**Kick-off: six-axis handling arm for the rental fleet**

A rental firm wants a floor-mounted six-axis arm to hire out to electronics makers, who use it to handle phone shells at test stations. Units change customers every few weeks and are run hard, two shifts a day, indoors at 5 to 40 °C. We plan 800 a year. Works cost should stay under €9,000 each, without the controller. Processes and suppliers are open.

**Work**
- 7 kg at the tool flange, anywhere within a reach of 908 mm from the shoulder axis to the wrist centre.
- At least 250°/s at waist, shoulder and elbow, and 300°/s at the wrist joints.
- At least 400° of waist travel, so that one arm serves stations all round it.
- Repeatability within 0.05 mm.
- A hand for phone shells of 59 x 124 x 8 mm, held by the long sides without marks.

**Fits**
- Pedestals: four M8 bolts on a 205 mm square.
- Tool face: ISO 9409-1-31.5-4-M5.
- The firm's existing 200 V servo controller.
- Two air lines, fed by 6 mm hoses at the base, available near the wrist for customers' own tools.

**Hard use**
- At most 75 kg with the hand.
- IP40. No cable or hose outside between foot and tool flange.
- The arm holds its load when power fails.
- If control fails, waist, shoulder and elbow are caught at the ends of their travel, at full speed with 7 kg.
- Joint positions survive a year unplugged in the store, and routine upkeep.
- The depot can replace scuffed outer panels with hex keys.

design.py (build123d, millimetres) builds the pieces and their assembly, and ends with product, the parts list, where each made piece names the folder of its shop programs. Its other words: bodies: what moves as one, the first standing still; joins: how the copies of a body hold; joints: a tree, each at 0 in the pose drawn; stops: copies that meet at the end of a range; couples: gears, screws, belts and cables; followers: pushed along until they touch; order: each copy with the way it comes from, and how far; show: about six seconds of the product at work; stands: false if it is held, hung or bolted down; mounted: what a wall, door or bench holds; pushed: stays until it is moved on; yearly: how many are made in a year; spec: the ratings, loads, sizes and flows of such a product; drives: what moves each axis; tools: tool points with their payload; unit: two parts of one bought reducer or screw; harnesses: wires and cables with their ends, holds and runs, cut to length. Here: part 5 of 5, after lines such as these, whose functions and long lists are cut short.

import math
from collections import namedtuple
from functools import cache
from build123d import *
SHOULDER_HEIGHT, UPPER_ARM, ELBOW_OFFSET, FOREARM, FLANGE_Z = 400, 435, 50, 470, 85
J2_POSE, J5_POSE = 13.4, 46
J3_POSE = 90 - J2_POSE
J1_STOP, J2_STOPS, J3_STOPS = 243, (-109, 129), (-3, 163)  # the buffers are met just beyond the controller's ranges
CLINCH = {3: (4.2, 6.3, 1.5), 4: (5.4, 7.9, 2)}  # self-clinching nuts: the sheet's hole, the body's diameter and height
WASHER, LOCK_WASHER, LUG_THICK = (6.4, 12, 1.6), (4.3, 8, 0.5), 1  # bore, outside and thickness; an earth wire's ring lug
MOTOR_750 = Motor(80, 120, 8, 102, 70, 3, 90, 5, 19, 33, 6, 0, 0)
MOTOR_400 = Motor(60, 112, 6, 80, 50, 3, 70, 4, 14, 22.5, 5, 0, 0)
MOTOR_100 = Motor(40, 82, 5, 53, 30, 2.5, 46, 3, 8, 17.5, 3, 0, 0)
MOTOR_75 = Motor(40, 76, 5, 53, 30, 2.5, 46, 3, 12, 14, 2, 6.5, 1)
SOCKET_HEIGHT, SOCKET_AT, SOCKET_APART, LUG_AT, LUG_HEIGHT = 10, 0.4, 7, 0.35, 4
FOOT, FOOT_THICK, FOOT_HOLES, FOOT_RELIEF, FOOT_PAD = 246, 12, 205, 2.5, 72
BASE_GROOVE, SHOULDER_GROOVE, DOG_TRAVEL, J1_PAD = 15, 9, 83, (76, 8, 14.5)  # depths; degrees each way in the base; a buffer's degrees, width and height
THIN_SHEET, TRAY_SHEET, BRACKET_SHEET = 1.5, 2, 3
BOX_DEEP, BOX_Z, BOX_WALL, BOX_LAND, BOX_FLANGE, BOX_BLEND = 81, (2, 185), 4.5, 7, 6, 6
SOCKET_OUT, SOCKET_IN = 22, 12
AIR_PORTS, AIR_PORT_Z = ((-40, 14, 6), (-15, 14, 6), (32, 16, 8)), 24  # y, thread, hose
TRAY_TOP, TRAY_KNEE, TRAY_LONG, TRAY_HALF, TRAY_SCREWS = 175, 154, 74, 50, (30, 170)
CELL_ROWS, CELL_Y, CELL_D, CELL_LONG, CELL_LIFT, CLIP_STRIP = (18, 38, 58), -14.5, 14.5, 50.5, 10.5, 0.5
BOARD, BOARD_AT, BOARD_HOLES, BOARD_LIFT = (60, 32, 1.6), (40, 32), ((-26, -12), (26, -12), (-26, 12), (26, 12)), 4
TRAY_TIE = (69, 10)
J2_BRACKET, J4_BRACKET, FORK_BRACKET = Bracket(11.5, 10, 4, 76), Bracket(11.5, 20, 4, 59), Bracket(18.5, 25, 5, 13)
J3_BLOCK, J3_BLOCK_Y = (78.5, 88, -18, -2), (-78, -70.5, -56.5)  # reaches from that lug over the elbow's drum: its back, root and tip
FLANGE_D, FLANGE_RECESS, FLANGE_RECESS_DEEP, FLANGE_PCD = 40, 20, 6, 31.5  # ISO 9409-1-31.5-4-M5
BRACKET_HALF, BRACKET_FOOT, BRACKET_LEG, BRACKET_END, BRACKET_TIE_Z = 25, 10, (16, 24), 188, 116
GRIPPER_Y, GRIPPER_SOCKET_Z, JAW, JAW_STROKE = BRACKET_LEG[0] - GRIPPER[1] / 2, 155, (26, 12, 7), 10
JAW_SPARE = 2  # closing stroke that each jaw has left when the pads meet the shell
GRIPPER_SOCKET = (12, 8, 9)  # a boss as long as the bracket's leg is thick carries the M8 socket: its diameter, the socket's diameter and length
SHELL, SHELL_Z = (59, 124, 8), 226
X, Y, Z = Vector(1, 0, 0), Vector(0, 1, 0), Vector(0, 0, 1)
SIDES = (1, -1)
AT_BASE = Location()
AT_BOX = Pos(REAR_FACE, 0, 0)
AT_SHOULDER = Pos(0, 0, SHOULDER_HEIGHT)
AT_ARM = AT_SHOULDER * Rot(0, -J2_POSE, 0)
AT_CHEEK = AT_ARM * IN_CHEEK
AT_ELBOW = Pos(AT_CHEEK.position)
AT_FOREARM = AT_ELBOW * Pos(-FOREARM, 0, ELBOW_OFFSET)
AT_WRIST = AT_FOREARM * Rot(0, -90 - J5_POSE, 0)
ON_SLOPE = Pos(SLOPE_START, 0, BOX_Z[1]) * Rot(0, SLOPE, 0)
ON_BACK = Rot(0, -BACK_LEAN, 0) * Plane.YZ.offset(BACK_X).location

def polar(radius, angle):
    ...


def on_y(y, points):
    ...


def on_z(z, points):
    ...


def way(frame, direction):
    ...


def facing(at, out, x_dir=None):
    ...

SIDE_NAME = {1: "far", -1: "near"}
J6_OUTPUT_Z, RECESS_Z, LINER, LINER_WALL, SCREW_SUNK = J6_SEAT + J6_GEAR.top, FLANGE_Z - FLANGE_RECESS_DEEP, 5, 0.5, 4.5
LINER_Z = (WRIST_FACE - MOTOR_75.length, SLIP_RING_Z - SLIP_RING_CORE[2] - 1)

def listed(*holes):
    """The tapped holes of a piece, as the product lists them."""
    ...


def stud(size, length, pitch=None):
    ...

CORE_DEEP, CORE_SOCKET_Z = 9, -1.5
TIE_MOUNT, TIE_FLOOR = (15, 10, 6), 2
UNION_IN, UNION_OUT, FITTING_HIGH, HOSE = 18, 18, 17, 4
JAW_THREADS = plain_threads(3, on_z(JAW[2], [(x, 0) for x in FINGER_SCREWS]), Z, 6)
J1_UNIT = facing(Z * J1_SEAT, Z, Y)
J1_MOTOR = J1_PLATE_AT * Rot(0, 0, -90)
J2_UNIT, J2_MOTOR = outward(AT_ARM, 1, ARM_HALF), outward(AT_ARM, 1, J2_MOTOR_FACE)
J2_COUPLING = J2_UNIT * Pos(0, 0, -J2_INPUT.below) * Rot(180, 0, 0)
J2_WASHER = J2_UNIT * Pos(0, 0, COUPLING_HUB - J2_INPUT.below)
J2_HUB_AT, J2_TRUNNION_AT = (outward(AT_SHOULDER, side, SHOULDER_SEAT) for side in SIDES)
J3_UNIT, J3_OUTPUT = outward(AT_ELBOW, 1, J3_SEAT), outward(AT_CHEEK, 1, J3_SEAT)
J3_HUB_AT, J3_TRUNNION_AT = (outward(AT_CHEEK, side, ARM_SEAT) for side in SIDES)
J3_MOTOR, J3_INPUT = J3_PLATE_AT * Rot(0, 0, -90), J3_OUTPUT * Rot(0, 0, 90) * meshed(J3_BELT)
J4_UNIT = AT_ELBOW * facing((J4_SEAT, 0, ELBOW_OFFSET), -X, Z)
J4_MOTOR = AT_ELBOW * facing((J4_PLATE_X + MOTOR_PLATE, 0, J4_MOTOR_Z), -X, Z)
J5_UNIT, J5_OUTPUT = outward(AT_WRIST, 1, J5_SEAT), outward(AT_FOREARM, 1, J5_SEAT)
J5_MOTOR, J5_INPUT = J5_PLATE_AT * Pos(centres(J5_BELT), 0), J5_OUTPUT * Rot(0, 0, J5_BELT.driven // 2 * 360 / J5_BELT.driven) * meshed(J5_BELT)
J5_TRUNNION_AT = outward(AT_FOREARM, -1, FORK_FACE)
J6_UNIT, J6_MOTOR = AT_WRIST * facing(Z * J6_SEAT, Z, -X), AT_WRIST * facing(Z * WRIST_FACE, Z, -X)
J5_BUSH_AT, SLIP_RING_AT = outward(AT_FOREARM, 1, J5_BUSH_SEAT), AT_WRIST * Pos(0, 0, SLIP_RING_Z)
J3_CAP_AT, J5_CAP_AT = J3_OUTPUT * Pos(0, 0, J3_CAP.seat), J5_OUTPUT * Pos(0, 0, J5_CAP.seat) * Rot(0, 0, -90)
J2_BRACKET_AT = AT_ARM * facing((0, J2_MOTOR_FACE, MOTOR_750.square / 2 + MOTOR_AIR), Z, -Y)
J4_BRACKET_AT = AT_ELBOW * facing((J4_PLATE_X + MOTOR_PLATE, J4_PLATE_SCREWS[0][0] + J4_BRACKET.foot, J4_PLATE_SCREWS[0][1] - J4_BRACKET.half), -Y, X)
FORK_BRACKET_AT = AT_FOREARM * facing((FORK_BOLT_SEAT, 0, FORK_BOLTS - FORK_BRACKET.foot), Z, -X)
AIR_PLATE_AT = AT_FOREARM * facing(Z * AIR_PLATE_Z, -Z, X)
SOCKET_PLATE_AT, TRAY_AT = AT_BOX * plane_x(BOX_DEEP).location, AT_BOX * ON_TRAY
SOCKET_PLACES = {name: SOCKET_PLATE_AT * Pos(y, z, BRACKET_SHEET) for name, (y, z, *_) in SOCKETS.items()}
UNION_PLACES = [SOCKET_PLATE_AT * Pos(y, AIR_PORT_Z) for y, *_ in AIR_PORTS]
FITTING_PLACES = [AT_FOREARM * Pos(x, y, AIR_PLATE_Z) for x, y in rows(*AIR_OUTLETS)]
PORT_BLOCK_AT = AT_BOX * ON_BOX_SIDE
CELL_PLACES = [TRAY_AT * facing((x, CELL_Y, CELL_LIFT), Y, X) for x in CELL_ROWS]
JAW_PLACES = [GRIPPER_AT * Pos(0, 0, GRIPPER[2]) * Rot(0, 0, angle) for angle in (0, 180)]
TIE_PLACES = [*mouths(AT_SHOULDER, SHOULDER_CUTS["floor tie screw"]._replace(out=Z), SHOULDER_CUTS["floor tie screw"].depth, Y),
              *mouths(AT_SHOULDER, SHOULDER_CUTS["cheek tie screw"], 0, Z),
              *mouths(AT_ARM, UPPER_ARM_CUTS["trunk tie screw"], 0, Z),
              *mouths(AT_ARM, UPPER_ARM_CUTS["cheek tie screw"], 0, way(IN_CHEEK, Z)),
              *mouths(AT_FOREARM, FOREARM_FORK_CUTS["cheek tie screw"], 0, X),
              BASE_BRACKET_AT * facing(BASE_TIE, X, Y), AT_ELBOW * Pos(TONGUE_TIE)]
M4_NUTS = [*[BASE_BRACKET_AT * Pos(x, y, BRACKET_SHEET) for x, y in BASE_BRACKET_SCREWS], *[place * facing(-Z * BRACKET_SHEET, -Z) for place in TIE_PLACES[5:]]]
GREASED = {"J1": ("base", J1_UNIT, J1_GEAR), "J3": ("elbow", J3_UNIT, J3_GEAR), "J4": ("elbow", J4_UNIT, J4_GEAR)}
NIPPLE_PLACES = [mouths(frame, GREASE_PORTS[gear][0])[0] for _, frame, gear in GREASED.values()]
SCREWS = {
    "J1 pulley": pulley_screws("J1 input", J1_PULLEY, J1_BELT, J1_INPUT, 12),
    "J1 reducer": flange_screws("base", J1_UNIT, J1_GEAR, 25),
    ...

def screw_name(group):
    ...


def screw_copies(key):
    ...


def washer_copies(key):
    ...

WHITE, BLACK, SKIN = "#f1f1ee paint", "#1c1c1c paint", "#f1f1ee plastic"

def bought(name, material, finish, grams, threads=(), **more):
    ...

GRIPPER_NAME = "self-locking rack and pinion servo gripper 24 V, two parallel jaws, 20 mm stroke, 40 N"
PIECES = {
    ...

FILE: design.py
    "Dowel": {"bought": "ISO2338 5x10"},
    "Grease nipple": bought("cone-head lubricating nipple M6", "steel", "zinc steel", 3, stud(6, 5)),
    "Bung": bought("push-in rubber blanking bung, 10 mm hole", "rubber EPDM", "white rubber", 0.7),
    "Tie mount": bought("screw-on cable tie mount M4", "PA6", "white plastic", 1),
    "Power socket": bought("rectangular panel socket, 42 contacts, 250 V 10 A", "aluminium", "#e6e6e6 paint", 70),
    "Signal socket": bought("rectangular panel socket, 54 crimp contacts for AWG 28 to 20, 50 V 5 A", "aluminium", "#e6e6e6 paint", 85),
    **{name: bought(f"push-in bulkhead union M{thread} x 1, {hose} to {HOSE} mm tube, {colour}", "PA6", f"{colour} plastic", 6, stud(thread, BOX_LAND))
       for (name, colour), (_, thread, hose) in zip((("Air inlet", "blue"), ("Air return", "yellow"), ("Purge port", "red")), AIR_PORTS)},
    "Air fitting": bought("miniature push-in stud M5, 4 mm tube", "brass", "nickel", 6, stud(5, 3.5)),
    "Purge plug": bought("blanking plug for a push-in fitting, 8 mm", "PA6", "red plastic", 1),
    "Port plug": bought("blanking plug for a push-in fitting, 4 mm", "PA6", "white plastic", 0.3),
    "Cell": bought("lithium primary cell ER6, 3.6 V, with leads", "steel", "#6b4fa0 plastic", 17),
    "Cell clip": bought("snap-in spring clip for an AA cell", "spring steel", "nickel", 2.5, flexible=True),
    "Standoff": {"bought": f"STANDOFF M3x{TRAY_SHEET + BOARD_LIFT}"},
    **{f"Clinch nut M{size}": {"bought": f"CLINCH M{size}"} for size in CLINCH},
    "Gripper": bought(GRIPPER_NAME, "aluminium", "#c4c4c4 paint", 380),
    **{name: bought(GRIPPER_NAME, "steel", "bright steel", 24, listed(JAW_THREADS)) for name in ("Upper jaw", "Lower jaw")},
    "Phone shell": bought("phone back shell, the workpiece", "aluminium", "#dcdcde paint", 28, prop=True),
    **{screw_name(group): {"bought": f"{group.kind} M{group.size}x{group.length}", "finish": WHITE if key == "panel" else "nickel"} for key, group in SCREWS.items()},
}


def copies(text):
    return [name if name[-1].isdigit() else f"{name}-1" for name in text.split(", ")]


def with_brakes(names):
    """Each motor comes with its brake and its encoder."""
    return names + [name.replace("Motor", part) for name in names if name.startswith("Motor") for part in ("Brake", "Encoder")]


def several(name, first, last):
    return ", ".join(f"{name}-{k}" for k in range(first, last + 1))


BUNGS, COUPLING_PINS, COUPLING_BUSHES = several("Bung", 1, 4), several("Dowel", 7, 12), several("Coupling bush", 1, 6)
TRAY_INSERTS = "Standoff-1, Standoff-2, Standoff-3, Standoff-4, Clinch nut M3-1, Clinch nut M3-2, Clinch nut M3-3"
BODIES = {body: with_brakes(copies(text)) + [name for key, group in SCREWS.items() if group.body == body for name in screw_copies(key) + washer_copies(key)] for body, text in {
    "base": "Base",
    "J1 dog": "J1 stop dog",
    "J1 rotor": "Rotor 750 W-1, J1 motor pulley",
    "J1 input": "J1 reducer input, J1 reducer pulley",
    "shoulder": "Shoulder, J1 reducer output, J1 cable sleeve, Cable ramp, Shoulder cover near, Shoulder cover far, J2 drive hub, Oil plug, J2 trunnion, "
                "J2 bearing inner, J2 reducer output, Tie mount-1, Tie mount-2, J2 buffer-1, J2 buffer-2, Dowel-2",
    "upper arm": "Upper arm, Arm panel, Arm cover-1, Arm cover-2, J2 reducer, J2 bearing outer, Motor 750 W-2, J2 motor seal, J3 motor plate, Motor 400 W, J3 belt, "
                 "J3 drive hub, J3 trunnion, J3 bearing inner, J3 reducer output, Tie mount-3, Tie mount-4, J3 input bearing outer, J2 cable bracket, Dowel-3, "
                 "J3 bearing cap, J3 end bearing outer, J3 circlip",
    "J2 rotor": f"Rotor 750 W-2, J2 coupling, J2 reducer input, Shaft end washer, {COUPLING_PINS}, {COUPLING_BUSHES}",
    "J3 rotor": "Rotor 400 W, J3 motor pulley",
    "J3 input": "J3 reducer input, J3 input shaft, J3 key-1, J3 key-2, J3 input bearing inner, J3 end bearing inner, J3 reducer pulley",
    "elbow": "Elbow, Elbow hood, J3 reducer, J3 bearing outer, J4 motor plate, Motor 100 W-1, J4 belt, J4 reducer, J4 lip seal, Tie mount-7, Clinch nut M4-4, "
             "J3 buffer-1, J3 buffer-2, J4 cable bracket, Grease nipple-2, Grease nipple-3",
    "J4 rotor": "Rotor 100 W-1, J4 motor pulley",
    "J4 input": "J4 reducer input, J4 reducer pulley",
    "forearm": "Forearm tube, Forearm fork, J4 reducer output, J4 cable sleeve, Forearm cable bracket, Forearm cover-1, Forearm cover-2, Air plate, Air fitting-1, "
               "Air fitting-2, J5 motor plate, Motor 100 W-2, J5 belt, J5 centring bush, J5 trunnion, J5 bearing inner, J5 reducer output, Tie mount-5, "
               "J5 input bearing outer, J5 circlip, J5 bearing cap, J5 end bearing outer, J4 seal sleeve, Dowel-4, " + BUNGS,
    "J5 rotor": "Rotor 100 W-2, J5 motor pulley",
    "J5 input": "J5 reducer input, J5 input shaft, J5 key-1, J5 key-2, J5 input bearing inner, J5 end bearing inner, J5 reducer pulley",
    "wrist": "Wrist housing, J5 reducer, J5 bearing outer, J6 motor plate, Motor 75 W, J6 reducer, Wrist cap, J6 lip seal, J6 wire liner, Slip ring fork, Slip ring core, "
             "Dowel-5, Dowel-6",
    "J6 rotor": "Rotor 75 W, J6 reducer input",
    "hand": "Tool flange, J6 reducer output, Slip ring, Dowel, Tool bracket, Gripper",
    "jaw 1": "Upper jaw-1, Finger-1, Finger pad-1",
    "jaw 2": "Lower jaw-1, Finger-2, Finger pad-2",
    "workpiece": "Phone shell",
}.items()}


def hinge(name, on, moves, frame, axis, limits=None, pose=0):
    travel = {"range": [round(limit - pose, 1) for limit in limits]} if limits else {}
    return {"name": name, "type": "hinge", "on": on, "moves": moves, "at": frame.position, "axis": way(frame, axis), **travel}


JOINTS = [
    hinge("J1", "base", "shoulder", J1_UNIT, Z, (-240, 240)),
    hinge("J2", "shoulder", "upper arm", AT_SHOULDER, -Y, (-108, 128), J2_POSE),
    hinge("J3", "upper arm", "elbow", AT_ELBOW, -Y, (0, 162), J3_POSE),
    hinge("J4", "elbow", "forearm", J4_UNIT, Z, (-200, 200)),
    hinge("J5", "forearm", "wrist", AT_FOREARM, -Y, (-120, 120), J5_POSE),
    hinge("J6", "wrist", "hand", J6_UNIT, Z, (-360, 360)),
    hinge("J1 dog", "base", "J1 dog", J1_UNIT, Z, (-DOG_TRAVEL, DOG_TRAVEL)),
    *[hinge(body, on, body, place, Z) for body, on, place in (
        ("J1 input", "base", J1_UNIT), ("J1 rotor", "base", J1_MOTOR), ("J2 rotor", "upper arm", J2_MOTOR), ("J3 input", "upper arm", J3_INPUT),
        ("J3 rotor", "upper arm", J3_MOTOR), ("J4 input", "elbow", J4_UNIT), ("J4 rotor", "elbow", J4_MOTOR), ("J5 input", "forearm", J5_INPUT),
        ("J5 rotor", "forearm", J5_MOTOR), ("J6 rotor", "wrist", J6_MOTOR))],
    *[{"name": f"jaw {k}", "type": "slide", "on": "hand", "moves": f"jaw {k}", "at": place.position, "axis": way(place, X), "range": [-JAW_SPARE, JAW_STROKE - JAW_SPARE]}
      for k, place in enumerate(JAW_PLACES, 1)],
    {"name": "workpiece", "type": "slide", "on": "jaw 1", "moves": "workpiece", "at": (AT_WRIST * Pos(0, GRIPPER_Y, SHELL_Z)).position, "axis": way(AT_WRIST, Z),
     "range": [0, 30], "loose": True},
]


def put(text, frame=AT_BASE, direction=Z, travel=300):
    return {"put": [text] if text.startswith("@") else with_brakes(copies(text)), "from": way(frame, direction), "travel": travel}


def led_in(text, frame, *moves):
    return {"put": [text] if text.startswith("@") else copies(text), "path": [way(frame, move) for move in moves]}


def screw_in(*keys):
    return [{"put": names, "from": way(SCREWS[key].places[0], Z), "travel": 300} for key in keys for names in (washer_copies(key), screw_copies(key)) if names]


def group(name, *steps):
    return {"group": name, "steps": list(steps)}


def unit(joint):
    return f"{joint} reducer, {joint} reducer output, {joint} reducer input"


def motor_on_plate(joint, watts, number, place, *first):
    return group(f"{joint} motor", put(f"{joint} motor plate"), *first, put(f"Motor {watts} W-{number}, Rotor {watts} W-{number}", place, -Z),
                 *screw_in(f"{joint} motor"), put(f"{joint} motor pulley", place), *screw_in(f"{joint} driver"))

def belt_on(joint):
    return {"put": copies(f"{joint} belt"), "in_place": "threaded"}


def shaft_in(joint, place, housing, *more):
    """An input shaft is built into its housing on the bench, and goes into the reducer with it."""
    return [group(f"{joint} shaft", put(f"{joint} input shaft"), put(f"{joint} input bearing inner, {joint} input bearing outer", place), put(housing, place),
                  put(f"{joint} circlip", place, -Z), put(f"{joint} key-1", place, X), *more),
            put(f"@{joint} shaft", place)]


def pulley_on(joint, place):
    return [led_in(f"{joint} key-2", place, X * 5, Z * 200), put(f"{joint} reducer pulley", place), *screw_in(f"{joint} pulley"),
            put(f"{joint} end bearing inner, {joint} end bearing outer", place)]


def nipple_in(joint):
    k = list(GREASED).index(joint)
    return [put(f"Grease nipple-{k + 1}", NIPPLE_PLACES[k]), *screw_in(f"{joint} outlet")]


def tie_on(k):
    return [put(f"Tie mount-{k}", TIE_PLACES[k - 1]), *screw_in(f"tie {k}")]


ORDER = [
    {"put": ["Base-1"]},
    group("J1 gear", put(unit("J1")), put("J1 reducer pulley", J1_UNIT, -Z), *screw_in("J1 pulley")),
    put("@J1 gear"), *screw_in("J1 reducer"), *nipple_in("J1"),
    motor_on_plate("J1", 750, 1, J1_MOTOR),
    put("J1 motor rail-1, J1 motor rail-2", AT_BASE, Y), *screw_in("J1 rails"), put("@J1 motor", AT_BASE, Y), belt_on("J1"), *screw_in("J1 jacks", "J1 plate"),
    group("hatch", put("Base cable bracket"), put("Clinch nut M4-1, Clinch nut M4-2"), put("Clinch nut M4-3", M4_NUTS[2]), *tie_on(6),
          put("Bottom plate", AT_BASE, -Z), *screw_in("base bracket")),
    put("@hatch", AT_BASE, -Z), *screw_in("hatch"),
    group("shoulder", put("Shoulder"), put("Dowel-2", AT_BASE, Y), put("J2 buffer-1, J2 buffer-2")),
    put("J1 cable sleeve"), put("J1 buffer-1, J1 buffer-2"), put("J1 stop dog"), put("@shoulder"), *screw_in("J1 output"), *tie_on(1),
    # Each support bearing goes, with retaining compound, into a casting that is warmed to 110 C.
    group("upper arm", put("Upper arm"), put("J2 bearing inner, J2 bearing outer", AT_ARM, -Y), put("Dowel-3", AT_ARM, Y), *screw_in("J2 drain"), *tie_on(3), *tie_on(4),
          put("J2 cable bracket", AT_ARM, -Y), *screw_in("J2 bracket", "arm earth")),
    put("@upper arm"),
    # The J2 reducer's flange and its drive hub are bedded on liquid gasket, and an O-ring closes its oil room at the motor.
    group("J2 gear", put(unit("J2")), put(COUPLING_PINS, J2_COUPLING)),
    put("@J2 gear", J2_UNIT), *screw_in("J2 reducer"),
    put("J2 trunnion", J2_TRUNNION_AT), *screw_in("J2 trunnion", "shoulder earth"), *tie_on(2),
    group("J2 coupling", put("J2 coupling"), put(COUPLING_BUSHES, J2_MOTOR)),
    group("J2 motor", put("Motor 750 W-2, Rotor 750 W-2"), put("@J2 coupling", J2_MOTOR), put("Shaft end washer", J2_WASHER), *screw_in("J2 shaft end")),
    put("J2 motor seal", J2_MOTOR, -Z), put("@J2 motor", J2_MOTOR, -Z), *screw_in("J2 motor"),
    put("J2 drive hub", J2_HUB_AT), *screw_in("J2 output", "J2 hub"), put("Oil plug", J2_HUB_AT),
    group("J4 gear", put(unit("J4")), put("J4 reducer pulley", J4_UNIT, -Z), *screw_in("J4 pulley")),
    motor_on_plate("J4", 100, 1, J4_MOTOR, put("Clinch nut M4-4", M4_NUTS[3]), *tie_on(7)),
    group("elbow", put("Elbow"), put("J3 bearing inner, J3 bearing outer", AT_ELBOW, -Y), put("@J4 gear", J4_UNIT), *screw_in("J4 reducer"), put("J4 lip seal", J4_UNIT),
          put("@J4 motor", J4_MOTOR, -Z), belt_on("J4"), put("J4 cable bracket", AT_ELBOW, X), *screw_in("J4 plate", "J4 bracket"), *nipple_in("J4"),
          put(unit("J3"), J3_UNIT), *screw_in("J3 reducer"), *nipple_in("J3"), put("J3 buffer-1, J3 buffer-2", AT_ELBOW, -Y), *screw_in("elbow earth")),
    put("@elbow", AT_CHEEK * Rot(0, -sum(J3_BLOCK[2:]) / 2, 0)),
    *shaft_in("J3", J3_INPUT, "J3 drive hub"), *screw_in("J3 output", "J3 hub"), put("J3 trunnion", J3_TRUNNION_AT), *screw_in("J3 trunnion"),
    *pulley_on("J3", J3_INPUT),
    motor_on_plate("J3", 400, 1, J3_MOTOR),
    put("@J3 motor", J3_MOTOR), belt_on("J3"), put("J3 bearing cap", J3_CAP_AT), *screw_in("J3 cap", "J3 plate"),
    group("tube", put("Forearm tube"), put("J4 seal sleeve", AT_FOREARM, X)),
    put("J4 cable sleeve", J4_UNIT), put("@tube", J4_UNIT), *screw_in("J4 output"),
    group("fork", put("Forearm fork"), put("Dowel-4", AT_FOREARM, X), *screw_in("fork earth")),
    put("@fork", J4_UNIT), led_in("Forearm cable bracket", AT_FOREARM, -X * 52, -Z * 18, -Y * 200),
    *screw_in("upper fork", "lower fork"), put(BUNGS, J4_UNIT),
    group("liner", put("J6 wire liner"), put("Slip ring fork", AT_WRIST)),
    group("J6 drive", put("J6 motor plate"), put("Motor 75 W, Rotor 75 W", AT_WRIST, -Z), *screw_in("J6 motor"), put(unit("J6"), AT_WRIST), put("Wrist cap", AT_WRIST),
          *screw_in("J6 reducer"), *[put(*plug) for plug in zip(screw_copies("J6 grease plugs"), SCREWS["J6 grease plugs"].places)], put("J6 lip seal", AT_WRIST),
          put("@liner", AT_WRIST), *screw_in("liner"), put("Tool flange", AT_WRIST), *screw_in("J6 output"), put("Slip ring, Slip ring core", AT_WRIST), *screw_in("slip ring")),
    group("wrist", put("Wrist housing"), put("J5 bearing inner, J5 bearing outer", AT_WRIST, -Y), put("Dowel-5, Dowel-6", AT_WRIST), put(unit("J5"), J5_UNIT),
          *screw_in("J5 reducer", "wrist earth")),
    put("@wrist", AT_FOREARM, -X), *shaft_in("J5", J5_INPUT, "J5 centring bush", *pulley_on("J5", J5_INPUT)), *screw_in("J5 output", "J5 grease plugs"),
    put("J5 trunnion", J5_TRUNNION_AT), *screw_in("J5 trunnion"),
    motor_on_plate("J5", 100, 2, J5_MOTOR),
    put("@J5 motor", J5_MOTOR), belt_on("J5"), put("J5 bearing cap", J5_CAP_AT), *screw_in("J5 cap", "J5 jack", "J5 plate"), *tie_on(5),
    put("@J6 drive", AT_WRIST), *screw_in("J6 plate"),
    group("air plate", put("Air plate"), put("Air fitting-1, Air fitting-2"), *screw_in("air plugs")),
    put("@air plate", AIR_PLATE_AT), *screw_in("air plate"),
    group("tool bracket", put("Tool bracket"), put("Dowel", AT_WRIST, -Z)),
    put("@tool bracket", AT_WRIST), *screw_in("tool"), put("Gripper, Upper jaw-1, Lower jaw-1", AT_WRIST, -Y), *screw_in("gripper"),
    put("Finger-1, Finger-2", AT_WRIST), *screw_in("finger 1", "finger 2"), put("Finger pad-1, Finger pad-2", AT_WRIST),
    group("battery tray", put("Battery tray"), put(TRAY_INSERTS, TRAY_AT, -Z), put("Cell clip-1, Cell clip-2, Cell clip-3", TRAY_AT), *screw_in("clips"),
          put("Battery board", TRAY_AT), *screw_in("board")),
    put("@battery tray", AT_BOX, X), *screw_in("tray", "base earth"), put("Cell-1, Cell-2, Cell-3", TRAY_AT),
    group("connector box", put("Connector box"), put("Air inlet, Air return, Purge port", AT_BOX, X), put("Purge plug", AT_BOX, X), put("Socket plate", AT_BOX, X),
          *screw_in("socket plate"), put("Power socket, Signal socket", AT_BOX, X), *screw_in("sockets", "socket earth")),
    put("@connector box", AT_BOX, X), *screw_in("box"),
    group("port block", put("Port block"), put(several("Air fitting", 3, 6), PORT_BLOCK_AT, -X), put(several("Port plug", 1, 4), PORT_BLOCK_AT, -X)),
    put("@port block", PORT_BLOCK_AT), *screw_in("port block"),
    put("Battery lid", ON_SLOPE), *screw_in("lid"),
    put("Base cover", AT_BASE, Y), *screw_in("base cover"),
    led_in("Cable ramp", AT_SHOULDER, Z * 22, -X * 30, Z * 6, -X * 300), *screw_in("ramp"),
    put("Arm panel", AT_ARM * ON_BACK), *screw_in("panel"),
    put("Elbow hood", AT_ELBOW, X), *screw_in("hood"),
    *[step for k, (side, name) in enumerate(SIDE_NAME.items(), 1) for step in (
        put(f"Shoulder cover {name}", AT_BASE, Y * side), *screw_in(f"{name} shoulder cover"), put(f"Arm cover-{k}", AT_BASE, Y * side), *screw_in(f"{name} arm cover"),
        put(f"Forearm cover-{k}", AT_BASE, Y * side), *screw_in(f"{name} forearm cover"))],
    put("Phone shell", AT_WRIST),
]

# ---- Wiring. The drives, the brake outputs and the stop circuit are in the controller's cabinet; the harness ends at the base's sockets.
# Rail                 Source                                   Load, and the wires that reach it
# 200 V three-phase    servo drives 1 to 6, power socket        motors J1 and J2 4.2 A (AWG20), J3 2.6 A (AWG22), J4 and J5 1.1 A, J6 0.9 A (AWG24), each with its earth
# 24 V brakes          brake outputs 1 to 6, power socket       one brake in each motor, 0.3 to 0.4 A (AWG26); the stop button takes this rail and the drives away
# 5 V encoders         encoder inputs 1 to 6, signal socket     one encoder in each motor, 0.1 A: two twisted pairs, whose screen has a contact of its own at each end
# 3.6 V backup         three cells, battery board               the six encoders, 50 uA each; each has its own pair from the board, so the sockets may be unplugged
# 24 V hand            hand output, signal socket               gripper, 0.5 A, with its open and close inputs, through the slip ring in J6 to an M8 tool plug
# Air, 5 bar           unions on the connector box              two hoses to the outlets under the forearm, which are plugged while the hand is electric
# Earth                power socket                             AWG18 to a lug on bare metal in the socket plate, base, shoulder and upper arm, and on from lug to lug
#                                                               to elbow, fork and wrist; the fork is bolted to the tube on bare faces
# Four harnesses follow one another. They part at plugs behind the arm's panel, under the elbow's hood and under the forearm's near cover.
MOTORS = (("Motor 750 W-1", MOTOR_750, J1_MOTOR, 20, 4.2), ("Motor 750 W-2", MOTOR_750, J2_MOTOR, 20, 4.2), ("Motor 400 W-1", MOTOR_400, J3_MOTOR, 22, 2.6),
          ("Motor 100 W-1", MOTOR_100, J4_MOTOR, 24, 1.1), ("Motor 100 W-2", MOTOR_100, J5_MOTOR, 24, 1.1), ("Motor 75 W-1", MOTOR_75, J6_MOTOR, 24, 0.9))
POWER_CORES = (("U", "red"), ("V", "white"), ("W", "black"), ("PE", "green-yellow"), ("BRAKE+", "yellow"), ("BRAKE-", "blue"))
ENCODER_CORES = (("+5V", "red"), ("0V", "black"), ("SD+", "blue"), ("SD-", "white"), ("SCREEN", "drain wire"))
BACKUP_CORES = (("BAT", "orange"), ("GND", "grey"))
HAND_CORES = (("+24V", "brown", 0.5), ("OPEN", "white", 0.01), ("0V", "blue", 0.5), ("CLOSE", "black", 0.01))  # in the order of an M8 plug's pins


def spot(frame, *point):
    return (frame * Pos(*point)).position


def net(name, axis):
    return name if name == "PE" else f"J{axis} {name}"


def motor_plug(axis, side, housing):
    copy, motor, frame = MOTORS[axis - 1][:3]
    return {"on": copy, "by": housing, "at": spot(frame, (motor.square + SOCKET_HEIGHT) / 2, side * SOCKET_APART, -SOCKET_AT * motor.length),
            "out": way(frame, -Z), "row": way(frame, Y), "keyed": "by the length of its branch"}


def on_mount(k, radius):
    return {"tie": f"Tie mount-{k}", "at": spot(TIE_PLACES[k - 1], 0, 0, TIE_MOUNT[2] + radius), "along": way(TIE_PLACES[k - 1], X)}


def on_lug(axis, radius):
    copy, motor, frame = MOTORS[axis - 1][:3]
    return {"tie": copy, "at": spot(frame, 0, motor.lug * (motor.square / 2 + LUG_HEIGHT + radius), -LUG_AT * motor.length), "along": way(frame, X)}


def on_bracket(copy, place, bracket, lift):
    return {"tie": copy, "at": spot(place, bracket.tie, 0, lift), "along": way(place, X)}


def earth_lug(key, out, k=0):
    place = SCREWS[key].places[k]
    return {"on": screw_copies(key)[k], "by": "ring M4", "at": spot(place, 0, 0, -LUG_THICK - LOCK_WASHER[2]), "out": out, "row": way(place, Z)}


def motor_plugs(*axes):
    return {f"{name}{axis}": motor_plug(axis, side, housing) for axis in axes for name, side, housing in (("m", 1, "Micro-Fit 2x3"), ("e", -1, "JST GH 7"))}


# Where two harnesses meet: their names, the link, the first axis that lies beyond, and the places of the power plugs, the signal plugs and the hoses' push-in unions.
# The z of each place looks toward the hand.
Parting = namedtuple("Parting", "inner outer body axis places")
IN_TRUNK = Parting("Base", "Upper arm", "upper arm", 3, [AT_ARM * facing(at, Z, Y) for at in on_z(140, ((14, -22), (28, -22), (-12, -6), (0, -6)))])
IN_ELBOW = Parting("Upper arm", "Forearm", "elbow", 5, [AT_ELBOW * facing(at, Z, Y) for at in on_z(25, ((58, -29), (70, -29), (62, -8), (73, -8)))])
IN_FORK = Parting("Forearm", "Wrist", "forearm", 6, [AT_FOREARM * facing(at, -X, Z) for at in on_y(-50, ((115, 2), (115, -15)))])
HAND_PLUG_AT = AT_WRIST * facing((0, -23, -27), X, Y)


def inline(housing, body, place, side, mate):
    return {"by": housing, "body": body, "mates": mate, "at": place.position, "out": way(place, Z * side), "row": way(place, X)}


def parting_plugs(parting, side, **more):
    """The inner harness's "power out" and "signal out" (side -1), or the outer one's "power" and "signal"."""
    motors = 7 - parting.axis
    housings = {"power": f"Micro-Fit 2x{3 * motors}", "signal": f"DF11 2x{math.ceil((7 * motors + len(HAND_CORES)) / 2)}", "air 1": "fitting", "air 2": "fitting"}
    return {name + " out" * (side < 0): {**inline(housing, parting.body, place, side, f"{parting.outer}.{name}" if side < 0 else f"{parting.inner}.{name} out"), **more}
            for (name, housing), place in zip(housings.items(), parting.places)}


def conductors(first, beyond, earths):
    """What a harness carries that feeds the motors from axis first on, and passes those from axis beyond on to the next."""
    def ends(plug, own_end, axis, pin, each):
        passes_on = beyond and axis >= beyond
        return f"{plug}.{each * (axis - first) + pin}", f"{plug} out.{each * (axis - beyond) + pin}" if passes_on else f"{own_end}.{pin}"

    wires, cables = [["PE", *pair, "AWG18 PTFE green-yellow"] for pair in earths], []
    for axis, (*_, gauge, amps) in enumerate(MOTORS[first - 1:], first):
        for pin, (name, colour) in enumerate(POWER_CORES, 1):
            wires.append([net(name, axis), *ends("power", f"m{axis}", axis, pin, 6), f"AWG{gauge if pin < 5 else 26} PTFE 600 V {colour}", amps if pin < 4 else 0.4 * (pin > 4)])
        for pin, (name, colour) in enumerate(BACKUP_CORES, 1):
            start, end = ends("signal", f"e{axis}", axis, 5 + pin, 7)
            wires.append([name, start if first > 1 else f"backup.{2 * axis - 2 + pin}", end, f"AWG28 PTFE {colour}", 0.001])
        pins = [[end.split(".") for end in ends("signal", f"e{axis}", axis, pin, 7)] for pin in range(1, 6)]
        cables.append({"kind": "4x0.08 thin-wall FEP screened twisted-pair robot cable with drain wire", "d": 2.4, "from": "signal", "to": pins[0][1][0],
                       "cores": [[net(name, axis), start[1], end[1], colour, 0.1 if "V" in name else 0.01] for (start, end), (name, colour) in zip(pins, ENCODER_CORES)]})
    wires += [[name, *ends("signal", "hand", len(MOTORS) + 1, pin, 7), f"AWG26 PTFE {colour}", amps] for pin, (name, colour, amps) in enumerate(HAND_CORES, 1)]
    hoses = [{"kind": "PU hose 4x2.5", "d": HOSE, "from": f"air {k}", "to": f"air {k} out"} for k in (1, 2) if first < 6]
    return {"wires": wires, "cables": cables + hoses}


LINK_TO_LINK = [("earth.1", "earth out.1")]
BASE_HARNESS = {
    "name": "Base", "after": "Oil plug-1",  # it is led down from the arm, and its contacts are then set in the sockets
    "ends": {
        **{name: {"on": "Socket plate-1", "drawn": f"{name.title()} socket-1", "by": f"heavy-duty {pins}", "at": spot(SOCKET_PLACES[name], 0, 0, -SOCKET_IN), "out": -X,
                  "fitted_in_place": True} for name, pins in (("power", 42), ("signal", 54))},
        **{f"air {k}": {"on": copy, "by": "fitting", "at": spot(place, 0, 0, -UNION_IN), "out": -X} for k, (copy, place) in enumerate(zip(("Air inlet-1", "Air return-1"), UNION_PLACES), 1)},
        "backup": {"board": "Battery board-1", "ref": "J4", "after": "Cell-1"},
        "base earth": {**earth_lug("base earth", Z), "after": "Cell-1"},
        "socket earth": earth_lug("socket earth", -Z),
        "shoulder earth": earth_lug("shoulder earth", Vector(-0.5, 0, 0.87)),
        "earth out": earth_lug("arm earth", way(AT_ARM, -Z)),
        **motor_plugs(1, 2), **parting_plugs(IN_TRUNK, -1)},
    "holds": {
        "rear": {"at": Vector(95, 0, 42), "along": X},
        "tray": {"tie": "Battery tray-1", "at": spot(TRAY_AT, TRAY_LONG + 1.5, TRAY_TIE[1], -1), "along": Y, "after": "Cell-1"},
        "base": on_mount(6, 6.2), "floor": on_mount(1, 6.2), "cheek": on_mount(2, 6.2),
        "J2": on_bracket("J2 cable bracket-1", J2_BRACKET_AT, J2_BRACKET, BRACKET_SHEET + 7.5),
        "fan": {"at": spot(AT_ARM, 4, -14, 85), "along": way(AT_ARM, Z)}},
    "runs": [
        *[[end, length, "rear"] for end, length in (("power", 150), ("signal", 150), ("air 1", 125), ("air 2", 120))],
        ["base earth", 45, (124, 8, 38), "rear"],
        ["socket earth", 150, (185, 0, 55), "rear"],
        ["backup", 100, spot(TRAY_AT, 41, 51, 17), spot(TRAY_AT, 46, 58, 8), spot(TRAY_AT, 64, 57, 0), spot(TRAY_AT, 79, 42, -1), "tray"],
        ["tray", 124, (168, -4, 90), (135, 0, 58), "rear"],
        *[["rear", length, (45, 35, 36), (x, 54, 55), end] for end, length, x in (("m1", 135, 8), ("e1", 148, -5))],
        ["rear", 60, "base"],
        # A slack coil takes J1's turn; there the wires lie loose and greased in a braid
        {"via": ["base", 495, (-30, 8, 36), (-66, -18, 42), (-40, -58, 56), (10, -58, 74), (34, -26, 92), (6, 0, 122), (0, 4, 170), (0, 10, 225), (0, -8, 258), "floor"], "cover": "braid"},
        {"via": ["floor", 81, (0, -98, 267), "cheek"], "cover": "braid"},  # braid where a metal edge is passed
        ["cheek", 56, spot(AT_SHOULDER, 12, -110, -70), "shoulder earth"],
        {"via": ["cheek", 216, spot(AT_SHOULDER, 0, -120, -40), spot(AT_ARM, 0, -120, 20), spot(AT_ARM, 0, -95, 48), "J2"], "cover": "braid"},
        *[["J2", length, spot(AT_ARM, -16, -32, 54), spot(AT_ARM, -46, -36, 40), spot(AT_ARM, -50, -46, z), end] for end, length, z in (("m2", 125, 16), ("e2", 140, 4))],
        ["J2", 55, "fan"],
        *[["fan", length, end] for end, length in (("power out", 55), ("signal out", 60), ("air 1 out", 60), ("air 2 out", 58), ("earth out", 55))]],
    **conductors(1, 3, [(f"power.{42 - k}", f"{end}.1") for k, end in enumerate(("base earth", "socket earth", "shoulder earth", "earth out"))])}
UPPER_ARM_HARNESS = {
    "name": "Upper arm", "after": "J3 bearing cap-1",
    "ends": {"earth": earth_lug("arm earth", way(AT_ARM, Z), 1), "earth out": earth_lug("elbow earth", Vector(0, 0.87, -0.5)),
             **parting_plugs(IN_TRUNK, 1), **motor_plugs(3, 4), **parting_plugs(IN_ELBOW, -1)},
    "holds": {"trunk": on_mount(3, 5.6), "arm": on_mount(4, 5.2), "J4": on_bracket("J4 cable bracket-1", J4_BRACKET_AT, J4_BRACKET, BRACKET_SHEET + 5.4)},
    "runs": [
        *[[end, length, "trunk"] for end, length in (("power", 60), ("signal", 70), ("air 1", 64), ("air 2", 64), ("earth", 65))],
        *[["trunk", length, spot(AT_ARM, 10, -16, 228), end] for end, length in (("m3", 90), ("e3", 105))],
        {"via": ["trunk", 170, spot(AT_CHEEK, -16, -52, -190), spot(AT_CHEEK, 0, -84, -160), "arm"], "cover": "braid"},
        ["arm", 220, spot(AT_CHEEK, 0, -96, -45), spot(AT_ELBOW, 0, -72, -3), spot(AT_ELBOW, 4, -42, -6), "J4"],
        *[["J4", length, spot(AT_ELBOW, 50, -24, 6), spot(AT_ELBOW, 40, y, 19), end] for end, length, y in (("m4", 100, 4), ("e4", 105, -8))],
        *[["J4", length, end] for end, length in (("power out", 45), ("signal out", 56), ("air 1 out", 62), ("air 2 out", 72))],
        ["J4", 105, spot(AT_ELBOW, 42, -38, 12), spot(AT_ELBOW, 10, -26, 30), "earth out"]],
    **conductors(3, 5, LINK_TO_LINK)}
# The forearm's harness goes in through the open tube, before the fork is on. Its coil, which takes J4's turn, is shaped on the bench, wound in through the tube's mouth and checked there.
# Only bare contacts, a lug and two hose ends go through the J4 sleeve. Unplugged under the hood, it lets the J4 belt pass.
FOREARM_HARNESS = {
    "name": "Forearm", "after": screw_copies("J4 output")[0],
    "ends": {"earth": earth_lug("elbow earth", Y, 1), "earth out": {**earth_lug("fork earth", Vector(0.87, 0, -0.5)), "after": "Bung-1"},
             **parting_plugs(IN_ELBOW, 1, fitted_in_place=True), **motor_plugs(5), **parting_plugs(IN_FORK, -1, after="Bung-1"),
             **{f"air {k} out": {"on": f"Air fitting-{k}", "by": "fitting", "at": spot(place, 0, 0, FITTING_HIGH), "out": Z} for k, place in enumerate(FITTING_PLACES, 1)}},
    "holds": {"tongue": on_mount(7, 4.8), "forearm": {**on_bracket("Forearm cable bracket-1", FORK_BRACKET_AT, FORK_BRACKET, -5.2), "after": "Bung-1"}},
    "runs": [
        *[[end, length, "tongue"] for end, length in (("power", 60), ("signal", 70), ("air 1", 60), ("air 2", 72))],
        ["earth", 105, spot(AT_ELBOW, 5, -12, 70), spot(AT_ELBOW, 42, -4, 64), "tongue"],
        {"via": ["tongue", 440, spot(AT_FOREARM, 362, 0, 0), *[spot(AT_FOREARM, 335 - 20 * k, *polar(26, 72 * k)) for k in range(7)], spot(AT_FOREARM, 190, 0, 0), "forearm"],
         "cover": "braid"},
        *[["forearm", 110, spot(AT_FOREARM, 148, 8 * side, 16), spot(AT_FOREARM, 158, 28 * side, 12), f"air {k} out"] for k, side in enumerate(SIDES, 1)],
        *[["forearm", length, spot(AT_FOREARM, 146, -6, 2 * z), spot(AT_FOREARM, 148, -26, 2 * z), spot(AT_FOREARM, 142, -24, z), end] for end, length, z in (("m5", 85, -9), ("e5", 130, 12))],
        *[["forearm", length, spot(AT_FOREARM, 151, -20, z / 2), spot(AT_FOREARM, 144, -45, z), end] for end, length, z in (("power out", 80, 2), ("signal out", 85, -12))],
        ["forearm", 75, spot(AT_FOREARM, 154, -20, 6), spot(AT_FOREARM, 152, -46, 16), "earth out"]],
    **conductors(5, 6, LINK_TO_LINK)}
# The wrist's harness winds a turn and a quarter round the J5 axis, under the cover and in through the trunnion; this loop opens and closes like a clock spring.
J5_LOOP = ((22, -54), (21, -54), (20, -53), (19, -50), (17, -46), (16, -41), (16, -35), (17, -30))  # radius and y, every 60 degrees
WRIST_HARNESS = {
    "name": "Wrist", "after": "Tie mount-5",
    "ends": {"earth": earth_lug("fork earth", Vector(-0.5, 0, 0.87), 1), "earth out": earth_lug("wrist earth", -Y),
             **parting_plugs(IN_FORK, 1), **motor_plugs(6), "hand": inline("PicoBlade 4", "wrist", HAND_PLUG_AT, -1, "Slip ring lead.plug")},
    "holds": {"fork": on_mount(5, 1.2), "J6": on_lug(6, 3)},
    "runs": [
        *[[end, length, "fork"] for end, length in (("power", 50), ("signal", 62), ("earth", 80))],
        ["fork", 245, *[spot(AT_FOREARM, *on_y(y, [polar(radius, 90 + 60 * k)])) for k, (radius, y) in enumerate(J5_LOOP)], "J6"],
        *[["J6", length, spot(AT_WRIST, -24, -22, 6), spot(AT_WRIST, -30, y, -10), end] for end, length, y in (("m6", 75, -14), ("e6", 80, -7))],
        ["J6", 80, spot(AT_WRIST, -30, -25, 6), spot(AT_WRIST, -32, -20, -15), "earth out"],
        ["J6", 85, spot(AT_WRIST, -26, -24, 4), spot(AT_WRIST, -22, -24, -20), "hand"]],
    **conductors(6, None, LINK_TO_LINK)}
HARNESSES = [
    BASE_HARNESS, UPPER_ARM_HARNESS, FOREARM_HARNESS, WRIST_HARNESS,
    {"name": "Slip ring lead", "after": "Tool flange-1",  # its slack lets the slip ring come out in front of the flange
     "ends": {"ring": {"on": "Slip ring core-1", "by": "JST SH 4", "at": spot(SLIP_RING_AT, 0, 0, CORE_SOCKET_Z), "out": way(AT_WRIST, -Z), "row": way(AT_WRIST, X)},
              "plug": {**inline("PicoBlade 4", "wrist", HAND_PLUG_AT, 1, "Wrist.hand"), "fitted_in_place": True}},
     "runs": [{"via": ["ring", 200, spot(AT_WRIST, 0, 0, LINER_Z[0]), spot(AT_WRIST, 8, 0, LINER_Z[0] - 4.5), spot(AT_WRIST, 26, 4, -22), spot(AT_WRIST, 30, -8, -6),
                       spot(AT_WRIST, 25, -22, -20), "plug"], "cover": "sleeve"}],
     "wires": [[name, f"ring.{pin}", f"plug.{pin}", f"AWG28 PTFE {colour}", amps] for pin, (name, colour, amps) in enumerate(HAND_CORES, 1)]},
    {"name": "Tool lead", "after": "@air plate",
     "ends": {"ring": {"on": "Slip ring-1", "by": "JST GH 4", "at": spot(AT_WRIST, 0, 0, RECESS_Z), "out": way(AT_WRIST, Z), "row": way(AT_WRIST, X)},
              "plug": {"on": "Gripper-1", "by": "M8 4", "at": spot(AT_WRIST, 0, BRACKET_LEG[1] + GRIPPER_SOCKET[2], GRIPPER_SOCKET_Z), "out": Y, "exit": way(AT_WRIST, -Z),
                       "after": "Gripper-1"}},
     "holds": {"leg": {"tie": "Tool bracket-1", "at": spot(AT_WRIST, 0, BRACKET_LEG[1] + 1.5, BRACKET_TIE_Z), "along": way(AT_WRIST, Z), "after": "Gripper-1"}},
     "runs": [["ring", 62, spot(AT_WRIST, 0, 10, FLANGE_Z + 6.5), spot(AT_WRIST, 0, 22, FLANGE_Z + 5), spot(AT_WRIST, 0, 30, 99), "leg", 46, "plug"]],
     "cables": [{"kind": "4x0.08 thin-wall PUR sensor cable", "d": 2, "from": "ring", "to": "plug",
                 "cores": [[name, str(pin), str(pin), colour, amps] for pin, (name, colour, amps) in enumerate(HAND_CORES, 1)]}]},
    *[{"name": f"Cell {k}", "after": "Cell-1",
       "ends": {"cell": {"on": f"Cell-{k}", "by": "lead", "at": spot(place, 0, 0, CELL_LONG / 2), "out": Y, "row": way(place, X), "pitch": 2},
                "plug": {"board": "Battery board-1", "ref": f"J{k}", "keyed": "any cell may take any of the three sockets"}},
       "runs": [["cell", 34, "plug"]],
       "wires": [[f"CELL{k}", "cell.1", "plug.1", "AWG28 red", 0.001], ["GND", "cell.2", "plug.2", "AWG28 black", 0.001]]} for k, place in enumerate(CELL_PLACES, 1)],
]

product = {
    "name": "Six-axis handling arm, 7 kg, 908 mm reach",
    "yearly": 800,
    "pieces": PIECES,
    "bodies": BODIES,
    "joins": [
        *[[*copies(pair), "press"] for pair in (
            "J2 bearing outer, Upper arm", "J3 bearing outer, Elbow", "J5 bearing outer, Wrist housing", "J4 lip seal, Elbow", "J6 lip seal, Wrist cap",
            "J3 input bearing inner, J3 input shaft", "J5 input bearing inner, J5 input shaft", "Clinch nut M4-4, J4 motor plate", "Dowel-1, Tool bracket",
            "Dowel-2, Shoulder", "Dowel-3, Upper arm", "Dowel-4, Forearm fork", "Dowel-5, Wrist housing", "Dowel-6, Wrist housing", "J4 seal sleeve, Forearm tube",
            "J3 end bearing inner, J3 input shaft", "J5 end bearing inner, J5 input shaft", "Purge plug, Purge port")],
        *[[f"Port plug-{k}", f"Air fitting-{k + 2}", "press"] for k in (1, 2, 3, 4)],
        *[[pin, "J2 reducer input-1", "press"] for pin in copies(COUPLING_PINS)],
        *[[bush, "J2 coupling-1", "press"] for bush in copies(COUPLING_BUSHES)],
        *[[f"Clinch nut M4-{k}", "Base cable bracket-1", "press"] for k in (1, 2, 3)],
        *[[insert, "Battery tray-1", "press"] for insert in copies(TRAY_INSERTS)],
        *[[plug, "Forearm fork-1", "press"] for plug in copies(BUNGS)],
        # the key takes the torque, and retaining compound keeps the hub in its place
        *[[*copies(pair), "glue"] for pair in ("J3 reducer input, J3 input shaft", "J5 reducer input, J5 input shaft", "J6 reducer input, Rotor 75 W")],
        ["Slip ring fork-1", "J6 wire liner-1", "glue"],
        *[[f"{joint} buffer-{k}", seat, "glue"] for joint, seat in (("J1", "Base-1"), ("J2", "Shoulder-1"), ("J3", "Elbow-1")) for k in (1, 2)],
        *[[f"Finger pad-{k}", f"Finger-{k}", "glue"] for k in (1, 2)],
        *[[f"Cell-{k}", f"Cell clip-{k}", "clamp"] for k in (1, 2, 3)],
    ],
    "joints": JOINTS,
    "stops": [
        *[{"joint": "J1 dog", "at": side * DOG_TRAVEL, "between": ["J1 stop dog-1", f"J1 buffer-{k}"]} for k, side in enumerate(SIDES, 1)],
        *[{"joint": joint, "at": round(stop - pose, 1), "between": [f"{joint} buffer-{k}", "Upper arm-1"]}
          for joint, stops, pose in (("J2", J2_STOPS, J2_POSE), ("J3", J3_STOPS, J3_POSE)) for k, stop in enumerate(stops, 1)],
    ],
    "followers": [{"joint": "J1 dog", "between": ["J1 stop dog-1", "Shoulder-1"], "pushed": True}],
    "couples": [
        # at J3 and J5 the flexspline stands and the case turns, which adds one to the ratio
        *[{"follows": f"{joint} {body}", "drive": joint, "ratio": ratio, "between": copies(f"{joint} reducer input, {joint} {slow}"), "unit": True}
          for joint, body, ratio, slow in (("J1", "input", -80, "reducer output"), ("J2", "rotor", -120, "reducer"), ("J3", "input", -81, "reducer"),
                                           ("J4", "input", -80, "reducer output"), ("J5", "input", -81, "reducer"), ("J6", "rotor", -50, "reducer output"))],
        *[{"follows": f"{joint} rotor", "drive": f"{joint} input", "between": copies(f"{joint} motor pulley, {joint} reducer pulley"), "belt": f"{joint} belt-1"}
          for joint in ("J1", "J3", "J4", "J5")],
        {"follows": "jaw 2", "drive": "jaw 1", "ratio": 1, "between": ["Lower jaw-1", "Upper jaw-1"], "unit": True},
    ],
    "drives": [
        # rated: at most the reducer's rating, and motor torque x ratio x 0.65 to 0.7; peak: at most the reducer's repeated peak; speed: at most 6000 rpm at the motor.
        # Stretched level with 7 kg besides the hand, J2 takes 174 N m; its motor gives 199 through the gear, and its gear bears 459 to accelerate.
        *[{"joint": joint, "by": [f"Motor {motor}", f"Rotor {motor}"], "rated": rated, "peak": peak, "speed": speed, "brake": True} for joint, motor, rated, peak, speed in (
            ("J1", "750 W-1", 155, 500, 288), ("J2", "750 W-2", 178, 459, 300), ("J3", "400 W-1", 80, 175, 360),
            ("J4", "100 W-1", 22, 70, 337), ("J5", "100 W-2", 17.5, 51, 450), ("J6", "75 W-1", 8, 23, 720))],
        {"joint": "jaw 1", "by": ["Gripper-1", "Upper jaw-1"], "rated": 40, "peak": 40, "speed": 50, "brake": True},
    ],
    "tools": [{"on": "Tool flange-1", "at": (AT_WRIST * Pos(0, 0, FLANGE_Z)).position, "payload_kg": 7}],
    "harnesses": HARNESSES,
    "order": ORDER,
    "show": [
        {"move": {"J1": -45, "J2": 28, "J3": 22, "J5": -6, "J6": 45}, "seconds": 1.4},
        {"move": {"jaw 1": JAW_STROKE - JAW_SPARE}, "seconds": 0.4},
        {"move": {"jaw 1": 0}, "seconds": 0.4},
        {"move": {"J1": 0, "J2": -10, "J3": 10, "J5": 20, "J6": 0}, "seconds": 1.1},
        {"move": {"J1": 70, "J2": 15, "J3": -15, "J4": 150, "J5": 15, "J6": -180}, "seconds": 1.6},
        {"move": {"J1": 0, "J2": 0, "J3": 0, "J4": 0, "J5": 0, "J6": 0}, "seconds": 1.5},
    ],
    "stands": False,
    "mounted": ["Base-1"],
    "spec": {"grams": 67700, "volts": 200, "ip": 40, "mates": [["Tool flange-1", f"PCD {FLANGE_PCD}"], ["Base-1", f"holes {FOOT_HOLES}"]]},
}
